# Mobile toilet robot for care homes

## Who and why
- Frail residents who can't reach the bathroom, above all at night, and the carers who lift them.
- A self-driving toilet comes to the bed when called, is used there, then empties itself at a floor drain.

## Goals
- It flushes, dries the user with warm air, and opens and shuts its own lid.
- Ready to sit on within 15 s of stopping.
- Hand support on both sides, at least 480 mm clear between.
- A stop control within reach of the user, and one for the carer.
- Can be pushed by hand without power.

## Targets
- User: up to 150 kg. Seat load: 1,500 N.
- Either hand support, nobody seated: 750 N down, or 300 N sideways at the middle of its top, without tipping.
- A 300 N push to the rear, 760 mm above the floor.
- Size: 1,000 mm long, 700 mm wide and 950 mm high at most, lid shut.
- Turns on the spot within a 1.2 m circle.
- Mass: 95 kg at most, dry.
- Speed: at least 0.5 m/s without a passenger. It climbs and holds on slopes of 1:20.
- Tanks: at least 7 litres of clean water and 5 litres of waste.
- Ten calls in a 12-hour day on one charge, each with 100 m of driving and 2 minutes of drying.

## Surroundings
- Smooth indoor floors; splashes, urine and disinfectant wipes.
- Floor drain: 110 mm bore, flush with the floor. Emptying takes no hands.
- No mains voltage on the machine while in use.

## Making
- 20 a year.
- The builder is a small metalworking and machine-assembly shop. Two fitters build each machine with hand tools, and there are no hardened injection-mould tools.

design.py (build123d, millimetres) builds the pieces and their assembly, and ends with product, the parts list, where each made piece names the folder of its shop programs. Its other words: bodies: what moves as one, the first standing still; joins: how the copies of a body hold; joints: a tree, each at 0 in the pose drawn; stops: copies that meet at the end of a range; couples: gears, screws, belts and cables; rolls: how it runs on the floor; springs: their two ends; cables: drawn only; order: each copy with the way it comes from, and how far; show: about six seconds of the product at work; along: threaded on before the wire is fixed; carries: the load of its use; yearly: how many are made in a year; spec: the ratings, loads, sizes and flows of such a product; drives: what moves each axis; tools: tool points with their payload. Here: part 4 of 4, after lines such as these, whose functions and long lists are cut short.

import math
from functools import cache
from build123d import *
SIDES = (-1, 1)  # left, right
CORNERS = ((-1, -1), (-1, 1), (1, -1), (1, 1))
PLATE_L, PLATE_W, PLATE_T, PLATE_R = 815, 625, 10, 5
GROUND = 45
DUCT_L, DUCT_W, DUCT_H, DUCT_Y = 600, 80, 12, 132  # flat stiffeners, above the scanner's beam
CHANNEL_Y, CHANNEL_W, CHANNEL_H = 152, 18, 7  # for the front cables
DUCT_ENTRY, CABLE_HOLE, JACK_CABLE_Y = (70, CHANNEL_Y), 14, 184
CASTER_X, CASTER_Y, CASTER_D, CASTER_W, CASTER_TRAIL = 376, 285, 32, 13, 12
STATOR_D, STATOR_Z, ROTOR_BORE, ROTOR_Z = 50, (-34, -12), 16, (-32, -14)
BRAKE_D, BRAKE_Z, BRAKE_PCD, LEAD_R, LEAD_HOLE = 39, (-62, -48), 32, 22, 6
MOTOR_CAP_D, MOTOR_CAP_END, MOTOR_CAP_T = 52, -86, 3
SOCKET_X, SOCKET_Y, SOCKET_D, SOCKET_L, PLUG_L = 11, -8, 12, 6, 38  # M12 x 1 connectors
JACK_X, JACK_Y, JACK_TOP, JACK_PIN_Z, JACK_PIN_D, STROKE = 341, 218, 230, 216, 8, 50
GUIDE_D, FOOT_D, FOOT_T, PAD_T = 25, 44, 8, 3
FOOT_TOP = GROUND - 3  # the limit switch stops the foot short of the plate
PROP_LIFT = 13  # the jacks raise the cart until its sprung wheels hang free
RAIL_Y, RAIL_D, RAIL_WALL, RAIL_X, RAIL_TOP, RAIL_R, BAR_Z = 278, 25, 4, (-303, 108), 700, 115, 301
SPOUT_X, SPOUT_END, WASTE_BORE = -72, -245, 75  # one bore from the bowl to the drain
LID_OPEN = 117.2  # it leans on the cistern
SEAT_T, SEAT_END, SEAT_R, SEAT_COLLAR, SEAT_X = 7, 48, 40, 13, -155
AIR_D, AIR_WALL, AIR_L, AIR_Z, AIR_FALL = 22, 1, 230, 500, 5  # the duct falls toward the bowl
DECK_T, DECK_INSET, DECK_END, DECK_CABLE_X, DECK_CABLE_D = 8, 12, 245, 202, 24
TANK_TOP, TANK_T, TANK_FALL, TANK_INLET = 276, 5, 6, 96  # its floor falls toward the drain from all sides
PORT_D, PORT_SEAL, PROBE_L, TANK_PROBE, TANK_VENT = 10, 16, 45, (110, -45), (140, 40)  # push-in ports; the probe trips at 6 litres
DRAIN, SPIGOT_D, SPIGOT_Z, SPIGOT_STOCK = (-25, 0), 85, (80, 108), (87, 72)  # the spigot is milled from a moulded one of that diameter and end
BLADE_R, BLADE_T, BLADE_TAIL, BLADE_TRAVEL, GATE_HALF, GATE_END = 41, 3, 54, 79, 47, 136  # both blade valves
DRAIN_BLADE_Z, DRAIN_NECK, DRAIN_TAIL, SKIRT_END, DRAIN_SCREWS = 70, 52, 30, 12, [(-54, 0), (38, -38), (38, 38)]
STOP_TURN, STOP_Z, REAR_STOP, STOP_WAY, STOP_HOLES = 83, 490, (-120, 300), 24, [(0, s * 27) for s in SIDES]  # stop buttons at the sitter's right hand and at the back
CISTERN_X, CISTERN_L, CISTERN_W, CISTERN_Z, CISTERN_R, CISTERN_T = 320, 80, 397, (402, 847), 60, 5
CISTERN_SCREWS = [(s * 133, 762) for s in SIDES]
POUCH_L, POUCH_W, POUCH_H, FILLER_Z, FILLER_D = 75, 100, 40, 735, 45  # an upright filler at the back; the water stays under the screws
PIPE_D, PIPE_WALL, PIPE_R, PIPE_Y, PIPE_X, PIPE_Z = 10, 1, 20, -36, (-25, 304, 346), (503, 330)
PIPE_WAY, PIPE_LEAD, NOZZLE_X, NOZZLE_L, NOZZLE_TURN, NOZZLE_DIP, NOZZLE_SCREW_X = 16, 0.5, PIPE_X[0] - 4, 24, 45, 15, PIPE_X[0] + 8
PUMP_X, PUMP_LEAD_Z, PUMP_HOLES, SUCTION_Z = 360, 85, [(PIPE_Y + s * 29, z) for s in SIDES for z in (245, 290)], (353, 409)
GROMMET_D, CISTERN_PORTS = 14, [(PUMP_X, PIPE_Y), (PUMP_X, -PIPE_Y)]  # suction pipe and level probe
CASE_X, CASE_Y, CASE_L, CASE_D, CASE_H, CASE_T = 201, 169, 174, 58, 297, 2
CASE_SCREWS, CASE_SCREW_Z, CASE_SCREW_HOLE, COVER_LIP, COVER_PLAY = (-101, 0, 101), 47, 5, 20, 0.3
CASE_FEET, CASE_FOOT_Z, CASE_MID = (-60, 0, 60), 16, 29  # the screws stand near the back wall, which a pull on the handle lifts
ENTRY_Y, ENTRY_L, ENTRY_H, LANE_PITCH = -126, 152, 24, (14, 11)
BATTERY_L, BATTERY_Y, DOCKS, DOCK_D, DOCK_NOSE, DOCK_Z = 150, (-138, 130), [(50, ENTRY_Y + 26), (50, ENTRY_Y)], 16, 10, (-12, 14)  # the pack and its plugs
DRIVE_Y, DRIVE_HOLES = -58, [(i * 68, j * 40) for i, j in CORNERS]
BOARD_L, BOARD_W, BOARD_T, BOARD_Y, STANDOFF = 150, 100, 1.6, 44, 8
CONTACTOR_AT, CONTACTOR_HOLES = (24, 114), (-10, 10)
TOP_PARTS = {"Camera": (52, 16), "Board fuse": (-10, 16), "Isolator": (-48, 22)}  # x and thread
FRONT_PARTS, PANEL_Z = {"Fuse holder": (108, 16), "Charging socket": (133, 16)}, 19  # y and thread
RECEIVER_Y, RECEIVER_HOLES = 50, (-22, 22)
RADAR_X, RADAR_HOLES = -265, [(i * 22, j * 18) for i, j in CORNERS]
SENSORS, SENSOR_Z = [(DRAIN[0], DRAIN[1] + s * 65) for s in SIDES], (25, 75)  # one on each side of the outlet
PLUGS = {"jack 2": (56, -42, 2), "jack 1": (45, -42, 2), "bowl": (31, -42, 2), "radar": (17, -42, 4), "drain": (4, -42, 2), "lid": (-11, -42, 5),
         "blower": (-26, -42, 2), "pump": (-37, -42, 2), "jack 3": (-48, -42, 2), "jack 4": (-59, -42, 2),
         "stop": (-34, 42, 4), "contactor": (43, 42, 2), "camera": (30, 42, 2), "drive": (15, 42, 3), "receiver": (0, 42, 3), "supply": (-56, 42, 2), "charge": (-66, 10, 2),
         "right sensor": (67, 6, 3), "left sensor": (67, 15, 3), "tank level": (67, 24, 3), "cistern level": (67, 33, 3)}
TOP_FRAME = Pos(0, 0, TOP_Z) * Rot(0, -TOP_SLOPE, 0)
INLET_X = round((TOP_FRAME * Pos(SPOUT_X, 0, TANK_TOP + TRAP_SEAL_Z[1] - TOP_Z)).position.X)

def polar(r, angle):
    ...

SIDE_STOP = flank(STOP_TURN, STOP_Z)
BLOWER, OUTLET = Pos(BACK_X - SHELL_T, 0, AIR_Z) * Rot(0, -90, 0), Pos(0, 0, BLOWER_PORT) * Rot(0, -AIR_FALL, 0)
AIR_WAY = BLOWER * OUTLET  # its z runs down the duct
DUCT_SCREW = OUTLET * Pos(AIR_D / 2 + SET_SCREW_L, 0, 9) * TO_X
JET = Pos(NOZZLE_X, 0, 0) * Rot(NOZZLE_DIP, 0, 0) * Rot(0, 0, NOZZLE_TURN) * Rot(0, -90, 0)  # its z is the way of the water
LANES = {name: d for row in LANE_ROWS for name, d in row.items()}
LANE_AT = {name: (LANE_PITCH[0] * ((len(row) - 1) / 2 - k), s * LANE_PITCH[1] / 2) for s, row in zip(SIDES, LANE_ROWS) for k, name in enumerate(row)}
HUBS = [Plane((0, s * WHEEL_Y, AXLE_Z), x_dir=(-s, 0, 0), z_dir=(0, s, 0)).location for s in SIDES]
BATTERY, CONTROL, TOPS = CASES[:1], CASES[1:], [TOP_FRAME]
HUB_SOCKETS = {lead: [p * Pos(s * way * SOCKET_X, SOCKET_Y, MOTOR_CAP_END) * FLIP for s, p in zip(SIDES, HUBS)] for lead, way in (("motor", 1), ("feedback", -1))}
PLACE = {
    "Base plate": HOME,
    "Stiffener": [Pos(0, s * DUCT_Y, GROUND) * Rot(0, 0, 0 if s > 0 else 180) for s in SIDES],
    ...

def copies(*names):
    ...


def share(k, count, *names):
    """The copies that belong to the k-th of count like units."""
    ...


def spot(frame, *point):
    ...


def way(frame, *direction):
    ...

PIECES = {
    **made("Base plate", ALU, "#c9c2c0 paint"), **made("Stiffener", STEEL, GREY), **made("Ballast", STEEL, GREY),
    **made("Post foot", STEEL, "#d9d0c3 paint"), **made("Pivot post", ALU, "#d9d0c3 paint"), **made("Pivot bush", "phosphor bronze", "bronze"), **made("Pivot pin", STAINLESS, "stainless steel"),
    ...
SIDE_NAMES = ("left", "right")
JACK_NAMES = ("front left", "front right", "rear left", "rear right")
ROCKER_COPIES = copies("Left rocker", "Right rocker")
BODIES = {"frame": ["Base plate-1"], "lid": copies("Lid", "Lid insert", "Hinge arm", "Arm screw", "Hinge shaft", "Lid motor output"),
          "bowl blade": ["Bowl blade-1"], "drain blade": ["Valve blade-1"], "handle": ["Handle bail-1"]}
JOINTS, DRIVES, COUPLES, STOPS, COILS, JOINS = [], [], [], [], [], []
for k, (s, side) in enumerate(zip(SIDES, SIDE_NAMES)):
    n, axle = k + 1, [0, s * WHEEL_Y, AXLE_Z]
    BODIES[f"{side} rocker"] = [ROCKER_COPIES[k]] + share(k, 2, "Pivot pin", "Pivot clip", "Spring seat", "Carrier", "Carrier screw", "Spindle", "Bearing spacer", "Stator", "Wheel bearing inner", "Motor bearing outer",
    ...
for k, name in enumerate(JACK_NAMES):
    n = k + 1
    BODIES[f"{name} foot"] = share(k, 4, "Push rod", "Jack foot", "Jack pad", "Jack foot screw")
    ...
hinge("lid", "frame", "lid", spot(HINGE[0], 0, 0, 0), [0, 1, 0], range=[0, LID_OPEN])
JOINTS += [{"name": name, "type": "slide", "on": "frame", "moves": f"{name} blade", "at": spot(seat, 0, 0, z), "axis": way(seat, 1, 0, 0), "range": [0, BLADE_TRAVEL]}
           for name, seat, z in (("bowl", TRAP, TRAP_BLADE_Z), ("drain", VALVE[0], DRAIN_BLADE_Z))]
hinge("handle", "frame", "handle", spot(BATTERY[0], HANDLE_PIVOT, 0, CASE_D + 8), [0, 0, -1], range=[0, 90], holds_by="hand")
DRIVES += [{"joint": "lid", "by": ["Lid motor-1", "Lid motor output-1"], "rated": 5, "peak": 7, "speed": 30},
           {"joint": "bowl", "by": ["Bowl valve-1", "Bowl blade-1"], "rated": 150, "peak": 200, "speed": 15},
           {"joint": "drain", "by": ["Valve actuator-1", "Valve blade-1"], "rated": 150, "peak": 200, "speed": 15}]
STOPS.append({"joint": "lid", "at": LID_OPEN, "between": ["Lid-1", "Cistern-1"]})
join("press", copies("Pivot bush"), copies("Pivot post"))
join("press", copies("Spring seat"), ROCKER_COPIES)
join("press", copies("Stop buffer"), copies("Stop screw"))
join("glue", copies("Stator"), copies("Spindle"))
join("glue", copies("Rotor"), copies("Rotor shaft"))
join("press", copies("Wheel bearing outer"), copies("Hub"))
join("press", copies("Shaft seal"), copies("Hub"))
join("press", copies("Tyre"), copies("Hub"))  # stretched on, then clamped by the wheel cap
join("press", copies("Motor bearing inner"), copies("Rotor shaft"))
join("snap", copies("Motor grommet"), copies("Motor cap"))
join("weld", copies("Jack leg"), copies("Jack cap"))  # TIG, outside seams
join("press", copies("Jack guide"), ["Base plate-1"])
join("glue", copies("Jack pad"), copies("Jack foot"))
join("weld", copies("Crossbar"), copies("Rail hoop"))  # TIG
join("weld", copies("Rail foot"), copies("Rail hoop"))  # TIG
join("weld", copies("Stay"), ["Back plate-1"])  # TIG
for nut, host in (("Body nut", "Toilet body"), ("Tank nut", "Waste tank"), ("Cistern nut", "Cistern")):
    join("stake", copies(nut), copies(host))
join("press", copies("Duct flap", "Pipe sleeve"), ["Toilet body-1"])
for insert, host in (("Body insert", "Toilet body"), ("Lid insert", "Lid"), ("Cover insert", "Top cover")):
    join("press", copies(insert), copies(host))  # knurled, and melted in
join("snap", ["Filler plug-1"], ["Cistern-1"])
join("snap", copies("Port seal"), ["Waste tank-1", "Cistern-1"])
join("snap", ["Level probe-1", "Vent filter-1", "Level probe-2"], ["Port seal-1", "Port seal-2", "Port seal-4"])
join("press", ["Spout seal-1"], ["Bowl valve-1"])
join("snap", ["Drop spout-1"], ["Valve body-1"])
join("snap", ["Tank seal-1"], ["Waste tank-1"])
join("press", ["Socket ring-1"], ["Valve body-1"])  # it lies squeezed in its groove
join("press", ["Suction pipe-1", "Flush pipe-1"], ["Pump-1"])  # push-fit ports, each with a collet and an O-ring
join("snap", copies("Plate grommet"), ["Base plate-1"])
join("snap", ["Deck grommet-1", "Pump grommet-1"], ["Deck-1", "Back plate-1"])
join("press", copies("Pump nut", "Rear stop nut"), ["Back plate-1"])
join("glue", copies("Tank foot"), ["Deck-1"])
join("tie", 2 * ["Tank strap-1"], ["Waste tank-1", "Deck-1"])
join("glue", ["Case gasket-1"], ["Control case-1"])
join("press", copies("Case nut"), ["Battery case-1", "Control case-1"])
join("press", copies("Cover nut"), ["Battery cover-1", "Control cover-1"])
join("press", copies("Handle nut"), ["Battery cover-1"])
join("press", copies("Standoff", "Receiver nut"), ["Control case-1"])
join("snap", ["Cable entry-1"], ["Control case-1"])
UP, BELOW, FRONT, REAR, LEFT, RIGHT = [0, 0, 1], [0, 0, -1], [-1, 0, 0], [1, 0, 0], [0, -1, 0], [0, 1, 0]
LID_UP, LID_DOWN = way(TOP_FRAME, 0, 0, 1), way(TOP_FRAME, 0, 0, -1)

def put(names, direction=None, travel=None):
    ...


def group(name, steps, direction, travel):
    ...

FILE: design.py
def drive_unit(k):
    side, out, inward = SIDE_NAMES[k], [0, SIDES[k], 0], [0, -SIDES[k], 0]
    own = lambda *names: share(k, 2, *names)
    bearing = lambda name, i: [own(name + " inner")[i], own(name + " outer")[i]]
    rotor = [put(own("Rotor shaft")), put(own("Rotor"), out, 50), put(bearing("Motor bearing", 1), out, 25), put(bearing("Motor bearing", 0), inward, 35)]
    hub = [put(own("Hub")), put(bearing("Wheel bearing", 0), inward, 20), put(own("Bearing spacer"), out, 25), put(bearing("Wheel bearing", 1), out, 15), put(own("Shaft seal"), inward, 10)]
    cap = [put(own("Motor cap")), put(own("Motor grommet"), inward, 8), put(own("Motor socket", "Feedback socket"), inward, 10)]
    drive = [put(own("Spindle")), put(own("Stator"), inward, 30), *group(f"{side} rotor", rotor, inward, 55), *group(f"{side} hub", hub, out, 50),
             put(own("Reducer case", "Reducer sun", "Reducer output"), out, 15), put(own("Reducer screw"), out, 35), put(own("Tyre"), out, 55), put(own("Wheel cap"), out, 30),
             put(own("Hub screw"), inward, 80), put(own("Carrier"), inward, 40), put(own("Brake", "Brake disc", "Release shaft"), inward, 25), put(own("Encoder", "Encoder disc"), inward, 10),
             put(own("Brake screw"), inward, 35), *group(f"{side} motor cap", cap, inward, 55), put(own("Spindle screw"), inward, 65),
             put(own("Release lever"), inward, 15), put(own("Lever screw"), way(HUBS[k], 1, 0, 0), 25)]
    post = [put(own("Pivot post")), put(own("Pivot bush")[:1], out, 20), put(own("Pivot bush")[1:], inward, 20), put(own("Post foot"), BELOW, 5), put(own("Post screw"), BELOW, 30)]
    rocker = [put([ROCKER_COPIES[k]]), put(own("Spring seat"), BELOW, 55), *group(f"{side} post", post, BELOW, 45), put(own("Pivot pin"), out, 65), put(own("Pivot clip"), BELOW, 130),
              *group(f"{side} drive", drive, BELOW, 130), put(own("Carrier screw"), UP, 30)]
    return [put(own("Spring rod"), UP, 10), put(own("Spring rod screw"), BELOW, 50), put(own("Spring nut")[:1], UP, 100), put(own("Spring nut")[1:], UP, 100), put(own("Spring"), UP, 100),
            *group(f"{side} suspension", rocker, UP, 200), put(own("Post foot screw"), BELOW, 60),
            *group(f"{side} stop", [put(own("Stop screw")), put(own("Stop buffer"), BELOW, 70)], UP, 80), put(own("Motor plug", "Feedback plug"), inward, 12)]


def jack(k):
    own, out = lambda *names: share(k, 4, *names), [0, CORNERS[k][1], 0]
    portal = [put(own("Jack cap")), put(own("Jack leg"), BELOW, 5), put(own("Actuator", "Actuator tube", "Actuator nose", "Push rod"), out, 50), put(own("Jack pin"), FRONT, 80), put(own("Jack clip"), [0, -out[1], 0], 35)]
    return group(JACK_NAMES[k] + " jack", portal, UP, 200)


def jack_foot(k):
    """The feet go on late: the front ones cover screws of the rails."""
    return group(JACK_NAMES[k] + " foot", [put(share(k, 4, "Jack foot")), put(share(k, 4, "Jack pad"), BELOW, 5)], BELOW, 50)


def rail(k):
    steps = [put(share(k, 2, "Rail hoop")), put(share(k, 2, "Rail foot"), BELOW, 10), {"put": share(k, 2, "Crossbar"), "path": [[0, 0, 200], [0, 40, 0]], "turn": {"at": [sum(RAIL_X) / 2, SIDES[k] * RAIL_Y, BAR_Z], "axis": [0, 1, 0], "angle": 25}}]
    return group(SIDE_NAMES[k] + " rail", steps, [0, SIDES[k], 0], 80)


def cover(k, name, sheet, *fittings):
    """It goes in last, past the rail and over the rail's foot; the last of its way is straight, and it comes out the same way."""
    s, n, nuts, screws = SIDES[k], len(CASE_SCREWS), share(k, 2, "Cover nut"), share(k, 2, "Cover screw")
    return [{"group": name, "steps": [put([sheet]), put(nuts[:n], REAR, 10), put(nuts[n:], FRONT, 10), *fittings]},
            {"put": ["@" + name], "path": [[0, s * 21, 0], [0, s * 3, 6.5], [5, s * 12, 0], [0, s * 60, 0]]}, put(screws[:n], FRONT, 12), put(screws[n:], REAR, 12)]


BATTERY_PACK = [put(copies("Handle nut"), RIGHT, 25), put(copies("Handle plate", "Handle bail"), LEFT, 5), put(copies("Handle screw"), LEFT, 25),
                put(["Battery-1"], RIGHT, 25), put(copies("Battery screw"), LEFT, 25)]
BATTERY_CASE = [put(["Battery case-1"]), put(share(0, 2, "Case nut"), UP, 10), {"put": ["Battery shoe-1"], "path": [[0, 0, 4], [0, -60, 0]]}, put(["Battery shoe-2"], LEFT, 60),
                put(copies("Shoe screw"), RIGHT, 15), put(copies("Battery plug"), LEFT, 75), put(copies("Panel nut M16")[4:], RIGHT, 15)]
CONTROL_CASE = [put(["Control case-1"]), put(share(1, 2, "Case nut"), UP, 10), put(copies("Standoff"), LEFT, 12), put(copies("Receiver nut"), FRONT, 10), put(["Cable entry-1"], LEFT, 10),
                put(copies(*TOP_PARTS), UP, 50), put(copies("Panel nut M22") + copies("Panel nut M16")[:2], BELOW, 45), put(copies(*FRONT_PARTS), FRONT, 40),
                {"put": ["Panel nut M16-4"], "path": [[15, 0, 0], [0, 60, 0]]}, {"put": ["Panel nut M16-3"], "path": [[31, 0, 0], [0, 60, 0]]},
                put(["Receiver-1"], REAR, 15), put(copies("Receiver screw"), REAR, 30), put(copies("Servo drive", "Contactor"), RIGHT, 65), put(copies("Drive screw"), LEFT, 15),
                put(["Control board-1"], RIGHT, 60), put(copies("Board screw"), RIGHT, 60), put(["Case gasket-1"], RIGHT, 30)]
TOILET_BODY = [put(["Toilet body-1"]), *[put([nut], way(seat, 0, 0, 1), 30) for nut, seat in zip(copies("Body nut"), PLACE["Body nut"])], put(copies("Body insert"), LID_UP, 20),
               put(["Stop button-1"], way(SIDE_STOP, 0, 0, 1), 50), put(copies("Side stop screw"), way(SIDE_STOP, 0, 0, 1), 35)]
WASTE_TANK = [put(["Waste tank-1"]), put(copies("Tank nut", "Tank seal") + copies("Port seal")[:2], UP, 30), put(["Level probe-1", "Vent filter-1"], UP, 50),
              put(copies("Bowl valve", "Bowl blade"), UP, 20), put(["Spout seal-1"], UP, 20), put(copies("Bowl valve screw"), UP, 60)]
TOILET = [put(["Deck-1"]), put(["Deck grommet-1"], BELOW, 15), put(copies("Deck post"), BELOW, 5), put(copies("Deck screw"), UP, 25), put(copies("Tank foot"), UP, 5),
          *group("waste tank", WASTE_TANK, UP, 55), {"put": ["Tank strap-1"], "in_place": "tied"}, put(["Strap buckle-1"], UP, 90), *group("toilet body", TOILET_BODY, UP, 230),
          put(copies("Body screw"), BELOW, 75), put(["Flush pipe-1"], REAR, 330), put(["Pipe sleeve-1"], FRONT, 45), put(["Flush nozzle-1"], FRONT, 20), put(["Nozzle screw-1"], UP, 60),
          {"put": ["Blower-1"], "path": [[-40, 0, 0], [0, 0, 110]]}, put(copies("Blower screw"), REAR, 18),
          {"put": ["Air duct-1"], "path": [way(AIR_WAY, 0, 0, AIR_L + 12), [0, 0, 120]]}, put(["Duct screw-1"], way(BLOWER * DUCT_SCREW, 0, 0, 1), 60), put(["Duct flap-1"], way(AIR_WAY, 0, 0, 1), 25)]
LID = [put(["Top cover-1"]), put(copies("Cover insert"), LID_DOWN, 12),
       *group("hinge", [put(["Hinge shaft-1"]), put(["Hinge block-1"], LEFT, 30), put(["Hinge block-2"], RIGHT, 45), put(["Hinge arm-1"], LEFT, 35), put(["Hinge arm-2"], RIGHT, 30),
                        put(copies("Lid motor", "Lid motor output"), RIGHT, 30)], LID_DOWN, 15),
       put(copies("Block screw", "Lid motor screw"), LID_DOWN, 100),
       *group("lid", [put(["Lid-1"]), put(copies("Lid insert"), LID_DOWN, 12)], LID_UP, 20), put(copies("Arm screw"), LID_DOWN, 100)]
BACK_PLATE = [put(["Back plate-1"]), put(copies("Stay", "Pump nut", "Rear stop nut", "Pump grommet"), FRONT, 10), put(["Stop button-2"], REAR, 50), put(copies("Rear stop screw"), REAR, 35)]
CISTERN = [put(["Cistern-1"]), put(copies("Cistern nut"), FRONT, 30), put(["Filler plug-1"], UP, 20), put(copies("Port seal")[2:], BELOW, 12), put(["Level probe-2"], BELOW, 50)]

ORDER = [put(["Base plate-1"]), put(copies("Stiffener"), BELOW, 5), put(copies("Stiffener screw"), BELOW, 35),
         *[put(share(k, 4, "Caster plate", "Caster fork", "Caster wheel", "Caster tread"), BELOW, 25) for k in range(4)], put(copies("Caster screw"), BELOW, 55),
         put(["Radar-1"], BELOW, 50), put(copies("Radar screw"), BELOW, 55), put(copies("Position sensor"), UP, 50),
         put(copies("Sensor nut")[:2], UP, 30), put(copies("Sensor nut")[2:], BELOW, 40), put(copies("Jack guide", "Plate grommet"), UP, 25),
         put(["Ballast-1"], UP, 20), put(copies("Ballast screw"), UP, 40),
         *drive_unit(0), *drive_unit(1), *[step for k in range(4) for step in jack(k)], put(copies("Jack screw"), UP, 190),
         put(copies("Valve body", "Valve blade", "Valve actuator", "Valve knob"), UP, 210), put(copies("Valve screw"), BELOW, 60), put(["Drop spout-1"], BELOW, 40), put(["Socket ring-1"], UP, 10),
         *group("battery case", BATTERY_CASE, UP, 200), *group("control case", CONTROL_CASE, UP, 310), put(copies("Case screw"), BELOW, 65),
         *group("toilet", TOILET, UP, 340), put(copies("Deck post screw"), BELOW, 75),
         *group("back plate", BACK_PLATE, REAR, 110), put(copies("Back plate screw"), UP, 30), put(copies("Stay screw"), REAR, 50),
         put(["Seat-1"], LID_UP, 40), put(copies("Seat screw"), LID_UP, 20), *group("lid unit", LID, LID_UP, 100), put(copies("Top cover screw"), LID_UP, 35),
         put(["Pump-1"], REAR, 90), put(copies("Pump screw"), REAR, 100), put(["Suction pipe-1"], UP, 430),
         *group("cistern", CISTERN, UP, 380), put(copies("Cistern screw"), FRONT, 25), *rail(0), *rail(1), put(copies("Rail screw"), BELOW, 65),
         *[step for k in range(4) for step in jack_foot(k)], put(copies("Jack foot screw"), BELOW, 60),
         *cover(1, "control cover", "Control cover-1"), *cover(0, "battery pack", "Battery cover-1", *BATTERY_PACK)]


def cable(d, *corners, finish="black rubber", body=None):
    """A cable round these corners, bent at a little over three diameters; the first corners lie on body = (name, how many)."""
    points, through = [Vector(*c) for c in corners], []
    for k, p in enumerate(points):
        before, after = (p - points[k - 1]).normalized() if k else None, (points[k + 1] - p).normalized() if k + 1 < len(points) else None
        name = body[0] if body and k < body[1] else "frame"
        if before is None or after is None:
            stations = [(p, after if before is None else before)]
        else:
            reach = 3.4 * d * math.tan(math.radians(before.get_angle(after)) / 2)
            stations = [(p - before * reach, before), (p + after * reach, after)]
        through += [[name, [round(v, 2) for v in q], [round(v, 3) for v in t]] for q, t in stations]
    return {"d": d, "finish": finish, "through": through}


def in_case(x, y, z):
    return spot(CONTROL[0], x, y, z)


def plug(name, z=STANDOFF + BOARD_T + 9):
    return in_case(PLUGS[name][0], BOARD_Y + PLUGS[name][1], z)


WIRING = 44  # the plane of the wires, over drive and board


def lane(name, z):
    x, y = LANE_AT[name]
    return in_case(x, ENTRY_Y + y, z)


def from_board(name, turn_y, *corners):
    """From its plug over the drive, out through its lane as far as turn_y, and on; a corner without a height keeps the lane's."""
    x, _, z = lane(name, 0)
    return cable(LANES[name], plug(name), plug(name, WIRING), in_case(PLUGS[name][0], -25, WIRING), in_case(LANE_AT[name][0], -90, WIRING), lane(name, WIRING),
                 *[(*corner, z)[:3] for corner in ((x, turn_y), *corners)])


def to_hub(k, lead):
    """From its plug at the motor cap to the servo drive; the free span follows the rocker."""
    name, s, seat = f"{SIDE_NAMES[k]} {lead}", SIDES[k], HUB_SOCKETS[lead][k]
    (x, _, z), (start, _, height), y, terminal = lane(name, 0), spot(seat, 0, 0, 0), s * (130 if lead == "motor" else 138), 28
    return cable(LANES[name], spot(seat, 0, 0, PLUG_L), (start, y, height), (x, y, z), lane(name, terminal), in_case(LANE_AT[name][0], DRIVE_Y - 48.5, terminal), body=(f"{SIDE_NAMES[k]} rocker", 2))


def in_motor_cap(k):
    """The motor's three single leads, the brake's pair and the encoder's cable, each to its socket."""
    s, bend, back, brake = SIDES[k], MOTOR_CAP_END + 12, MOTOR_CAP_END + SOCKET_L, polar(BRAKE_PCD / 2, 270 - SIDES[k] * 30)
    runs = [(1.8, [(x, LEAD_R, STATOR_Z[0]), (x, LEAD_R - 0.5, BRAKE_Z[0] - 4), (s * 10 + x, 16, bend), (s * SOCKET_X + x, SOCKET_Y, bend), (s * SOCKET_X + x, SOCKET_Y, back)]) for x in (-1.9, 0, 1.9)]
    runs += [(1.5, [(*brake, BRAKE_Z[0]), (*brake, bend + 2), (-s * SOCKET_X, SOCKET_Y - 2, back)]), (2.5, [(-s * 8, -6, BRAKE_Z[0] - 8), (-s * SOCKET_X, SOCKET_Y + 1, back)])]
    return [cable(d, *[spot(HUBS[k], *p) for p in corners], body=(f"{SIDE_NAMES[k]} rocker", len(corners))) for d, corners in runs]


CHANNEL_Z, CHANNEL_END = GROUND - CHANNEL_H + 2.2, -DUCT_L / 2 - 14


def through_duct(s, dy):
    x, y = DUCT_ENTRY[0] + 1.5, s * CHANNEL_Y + dy
    return (x, y), (x, y, CHANNEL_Z), (CHANNEL_END, y, CHANNEL_Z)


def to_front_jack(s):
    return (-JACK_X, s * JACK_CABLE_Y, GROUND - 11), (-JACK_X, s * JACK_CABLE_Y, 193), (-JACK_X, s * (JACK_Y - 20), 193)


def to_rear_jack(s):
    return (302, s * 192), (JACK_X, s * 192), (JACK_X, s * 192, 170), (JACK_X, s * (JACK_Y - 21), 193)


def through_deck(k):
    """Five cables share the deck's grommet."""
    x, y = polar(5, 72 * k)
    return (DECK_CABLE_X + x, 125), (DECK_CABLE_X + x, y), (DECK_CABLE_X + x, y, TANK_TOP + 40)


def to_back(dy):
    """Round the rear deck post, and out through the back plate's grommet."""
    return (252 + dy, 128), (252 + dy, PIPE_Y + dy, PUMP_LEAD_Z), (PUMP_X, PIPE_Y + dy, PUMP_LEAD_Z)


def wire(d, a, b, finish="black rubber", z=WIRING + 4):
    """Inside the control case, from one terminal to another over the plane of the wires."""
    return cable(d, in_case(*a), in_case(*a[:2], z), in_case(*b[:2], z), in_case(*b), finish=finish)


def plug_top(name):
    return PLUGS[name][0], BOARD_Y + PLUGS[name][1], STANDOFF + BOARD_T + 9


def battery_lead(k, end, finish):
    (x, y), z = LANE_AT["battery"], lane("battery", 0)[2]
    x -= 1.8 * SIDES[k]
    start = [spot(BATTERY[0], *DOCKS[k], depth) for depth in (DOCK_Z[0], DOCK_Z[0] - 12)]
    return cable(3.4, *start, (CASE_X - x, -128, z), (CASE_X - x, -90, z), in_case(x, ENTRY_Y + y, WIRING + 4), in_case(*end[:2], WIRING + 4), in_case(*end), finish=finish)


# Terminals in the control case
FUSE_IN, FUSE_OUT = [(x, FRONT_PARTS["Fuse holder"][0], PANEL_Z + 7) for x in (72, 59)]
BOARD_FUSE_IN, BOARD_FUSE_OUT = [(TOP_PARTS["Board fuse"][0], y, CASE_MID + 7) for y in (133, 120)]
ISOLATOR_IN, ISOLATOR_OUT = [(TOP_PARTS["Isolator"][0], y, CASE_MID + 10) for y in (132, 119)]
RELAY_IN, RELAY_OUT, RELAY_COIL = [(CONTACTOR_AT[0] + x, CONTACTOR_AT[1] + y, CASE_T + 30) for x, y in ((-11, 7), (-11, -7), (10, 0))]
DRIVE_MINUS, DRIVE_PLUS, DRIVE_BUS = [(x, DRIVE_Y + 35, CASE_T + 31) for x in (-48, -32, 16)]
CHARGE = (73, FRONT_PARTS["Charging socket"][0], PANEL_Z + 7)

# Rails of supply
#   battery 25.6 V, its two plugs, 30 A fuse, isolator: 2.5 mm2 leads
#   drive rail 24 V, 26 A peak: through the contactor to the servo drive
#   board rail 24 V, 8 A peak: through the 10 A panel fuse and 1 mm2 leads to the control board; behind both stop buttons, in series, it feeds every driver,
#   and through their second contacts the contactor's coil alone, which the drivers' capacitors so cannot hold in;
#   the controller runs the jacks, the pump and the blower in turn
#   charging 29 V, 3 A: from the socket through the board's 5 A fuse and blocking diode, so that its contacts are dead; the controller senses the charger and holds the drives
#   logic 5 V, 1 A: from the board's converter to controller, radar, camera and receiver
# Consumers
#   hub motors, 5 A rated and 13 A peak each: the servo drive's phases, by the motor cables of 3 x 1.5 mm2
#   brakes and encoders: the servo drive's brake outputs and encoder inputs, by the feedback cables; the brakes close when the contactor opens
#   jacks 1 to 4, 1.5 A each: bridges U3 to U6 with current sensing, by the jack cables; their limit switches and diodes are inside them
#   lid motor and its pot: bridge U7 and an analog input, by the lid cable; drain valve and bowl valve: bridges U8 and U9, by their cables
#   pump 1.7 A, blower 2.5 A, contactor coil: switches Q1, Q2, Q3, by their cables
#   radar, both position sensors, both level probes, receiver, stop buttons, servo drive (RS-485): the controller's inputs, by their cables; the camera takes 5 V only
#   a full waste tank or an empty cistern bars the flush, and the drain opens only while both position sensors answer
# Plugs at the control board, a kind for each pin-out
#   JST XH: jacks and valves 2 poles, 24 V sensors 3, radar 4, lid 5; JST VH: supply 2, stop buttons 4; JST NV: charging 2
#   Molex Micro-Fit 3.0: pump, blower and contactor coil 2; JST PH: camera 2, receiver 3; JST ZH: RS-485 3
# A cable that ends on a plug or a unit has as many cores as that has poles
CABLES = [
    *[to_hub(k, lead) for k in range(2) for lead in HUB_SOCKETS], *in_motor_cap(0), *in_motor_cap(1),
    from_board("jack 1", -CHANNEL_Y, *through_duct(-1, 0), *to_front_jack(-1)),
    from_board("jack 2", CHANNEL_Y + 2, *through_duct(1, 2), *to_front_jack(1)),
    from_board("jack 3", 145, (302, 110), *to_rear_jack(-1)), from_board("jack 4", 150, (302, 150), *to_rear_jack(1)),
    from_board("radar", CHANNEL_Y - 2, *through_duct(1, -2), (CHANNEL_END, 70, GROUND - 3), (RADAR_X, 50, GROUND - 3), (RADAR_X, 23, GROUND - 3)),
    *[from_board(f"{side} sensor", y, (40, y, SENSOR_Z[1] - 3), (x + 5, y, SENSOR_Z[1] - 3)) for side, (x, y) in zip(SIDE_NAMES, SENSORS)],
    from_board("drain", 20, (DRAIN[0] + GATE_END, 20)),
    from_board("tank level", 150, *through_deck(2), (*TANK_PROBE, TANK_TOP + 40), (*TANK_PROBE, TANK_TOP + 16)),
    from_board("bowl", 150, *through_deck(3), (150, -70, TANK_TOP + 30), (INLET_X - 105, -70, TANK_TOP + 30), (INLET_X - 105, -28, TANK_TOP + 30)),
    from_board("lid", 150, *through_deck(1), spot(TOP_FRAME, 188, 116, -80), spot(TOP_FRAME, 188, 116, -30)),
    from_board("blower", 150, *through_deck(0), (258, 0, AIR_Z - 60), (258, 0, AIR_Z - 34)),
    from_board("pump", 150, *to_back(-2), (PUMP_X, PIPE_Y - 2, PIPE_Z[1] - 105)),
    from_board("cistern level", 150, *to_back(2), (*CISTERN_PORTS[1], 180), (*CISTERN_PORTS[1], CISTERN_Z[0] - 16)),
    from_board("stop", REAR_STOP[0], (295, REAR_STOP[0], 110), (295, REAR_STOP[0], REAR_STOP[1] - 11)),
    cable(LANES["stop"], (284, REAR_STOP[0], REAR_STOP[1] - 11), (284, REAR_STOP[0], 130), (270, -20, 85), *[(*p, 85)[:3] for p in through_deck(4)[1:]], spot(SIDE_STOP, 0, -70, -32), spot(SIDE_STOP, 0, -11, -32)),
    battery_lead(0, FUSE_IN, "red rubber"), battery_lead(1, DRIVE_MINUS, "black rubber"),
    wire(3.4, FUSE_OUT, ISOLATOR_IN, "red rubber", 51), wire(3.4, ISOLATOR_OUT, RELAY_IN, "red rubber", 51), wire(3.4, RELAY_OUT, DRIVE_PLUS, "red rubber"),
    wire(3.4, ISOLATOR_OUT, BOARD_FUSE_IN, "red rubber", 51), wire(2.5, BOARD_FUSE_OUT, plug_top("supply"), "red rubber", 50), wire(2.5, DRIVE_MINUS, plug_top("supply")),
    wire(5, CHARGE, plug_top("charge")), wire(2.5, plug_top("contactor"), RELAY_COIL),
    wire(2.5, plug_top("camera"), (TOP_PARTS["Camera"][0], 138, CASE_MID + 7)), wire(2.5, plug_top("drive"), DRIVE_BUS),
    cable(2.5, plug("receiver"), plug("receiver", 38), in_case(-60, RECEIVER_Y, 38), in_case(-74, RECEIVER_Y, PANEL_Z + 6), in_case(-CASE_L / 2, RECEIVER_Y, PANEL_Z + 6)),
]

PROPPED = {f"{name} jack": FOOT_TOP - FOOT_T - PAD_T + PROP_LIFT for name in JACK_NAMES}
EMPTYING = {"bowl": BLADE_TRAVEL, "drain": BLADE_TRAVEL}  # the pump rinses bowl and tank meanwhile


def driving(distance):
    """The cart rolls forward, and its casters trail."""
    turns = round(math.degrees(2 * distance / CASTER_D))
    return {"roll": distance, **{f"{name} swivel": 90 * j for name, (i, j) in zip(JACK_NAMES, CORNERS)}, **{f"{name} caster": turns for name in JACK_NAMES}}


product = {
    "name": "Mobile toilet robot",
    "yearly": 20,
    "pieces": PIECES,
    "bodies": BODIES,
    "joins": JOINS,
    "joints": JOINTS,
    "stops": STOPS,
    "springs": COILS,
    "couples": COUPLES,
    "drives": DRIVES,
    "tools": [{"on": "Seat-1", "at": spot(TOP_FRAME, SEAT_X, 0, SEAT_T), "payload_kg": 150}],
    "rolls": {"along": FRONT, "wheels": [[f"{side} wheel", f"Tyre-{k + 1}"] for k, side in enumerate(SIDE_NAMES)]},
    "cables": CABLES,
    "order": ORDER,
    "carries": [{"on": ["Seat-1"], "newtons": 1500}],
    "show": [{"move": driving(30), "seconds": 0.4}, {"move": driving(400), "seconds": 1.2}, {"move": PROPPED, "seconds": 1}, {"move": {"lid": LID_OPEN}, "seconds": 1.3}, {"move": {"lid": 0}, "seconds": 1},
             {"move": dict.fromkeys(PROPPED, 0), "seconds": 0.7}, {"move": driving(700), "seconds": 1}, {"move": EMPTYING, "seconds": 0.5}],
    "spec": {"size": [PLATE_L / 2 + CISTERN_X + CISTERN_L + POUCH_L, PLATE_W, CISTERN_Z[1]], "grams": 90000, "volts": 24,
             # A user's weight on one rail, a hand's push across it, and a push on the cistern
             "loads": [{"on": "Rail hoop-1", "newtons": newtons, "way": direction, "at": [sum(RAIL_X) / 2, -RAIL_Y, RAIL_TOP]} for newtons, direction in ((750, BELOW), (300, LEFT))]
                      + [{"on": "Cistern-1", "newtons": 300, "way": REAR, "at": [CISTERN_X, 0, CISTERN_SCREWS[0][1]]}],
             "flows": [{"of": "water", "bar": 1, "in": [PUMP_X, PIPE_Y, SUCTION_Z[1] - 2], "out": spot(PLACE["Flush nozzle"][0] * JET, 0, 0, NOZZLE_L - 2), "bore": 7},
                       *[{"of": "water", "bar": 0.03, "in": spot(TOP_FRAME, SPOUT_X, 0, SPOUT_END + 20), "out": [*DRAIN, DRAIN_TAIL + 3], "open": EMPTYING, "shut": {**EMPTYING, name: 0}, "bore": 70}
                         for name in EMPTYING]]},
}
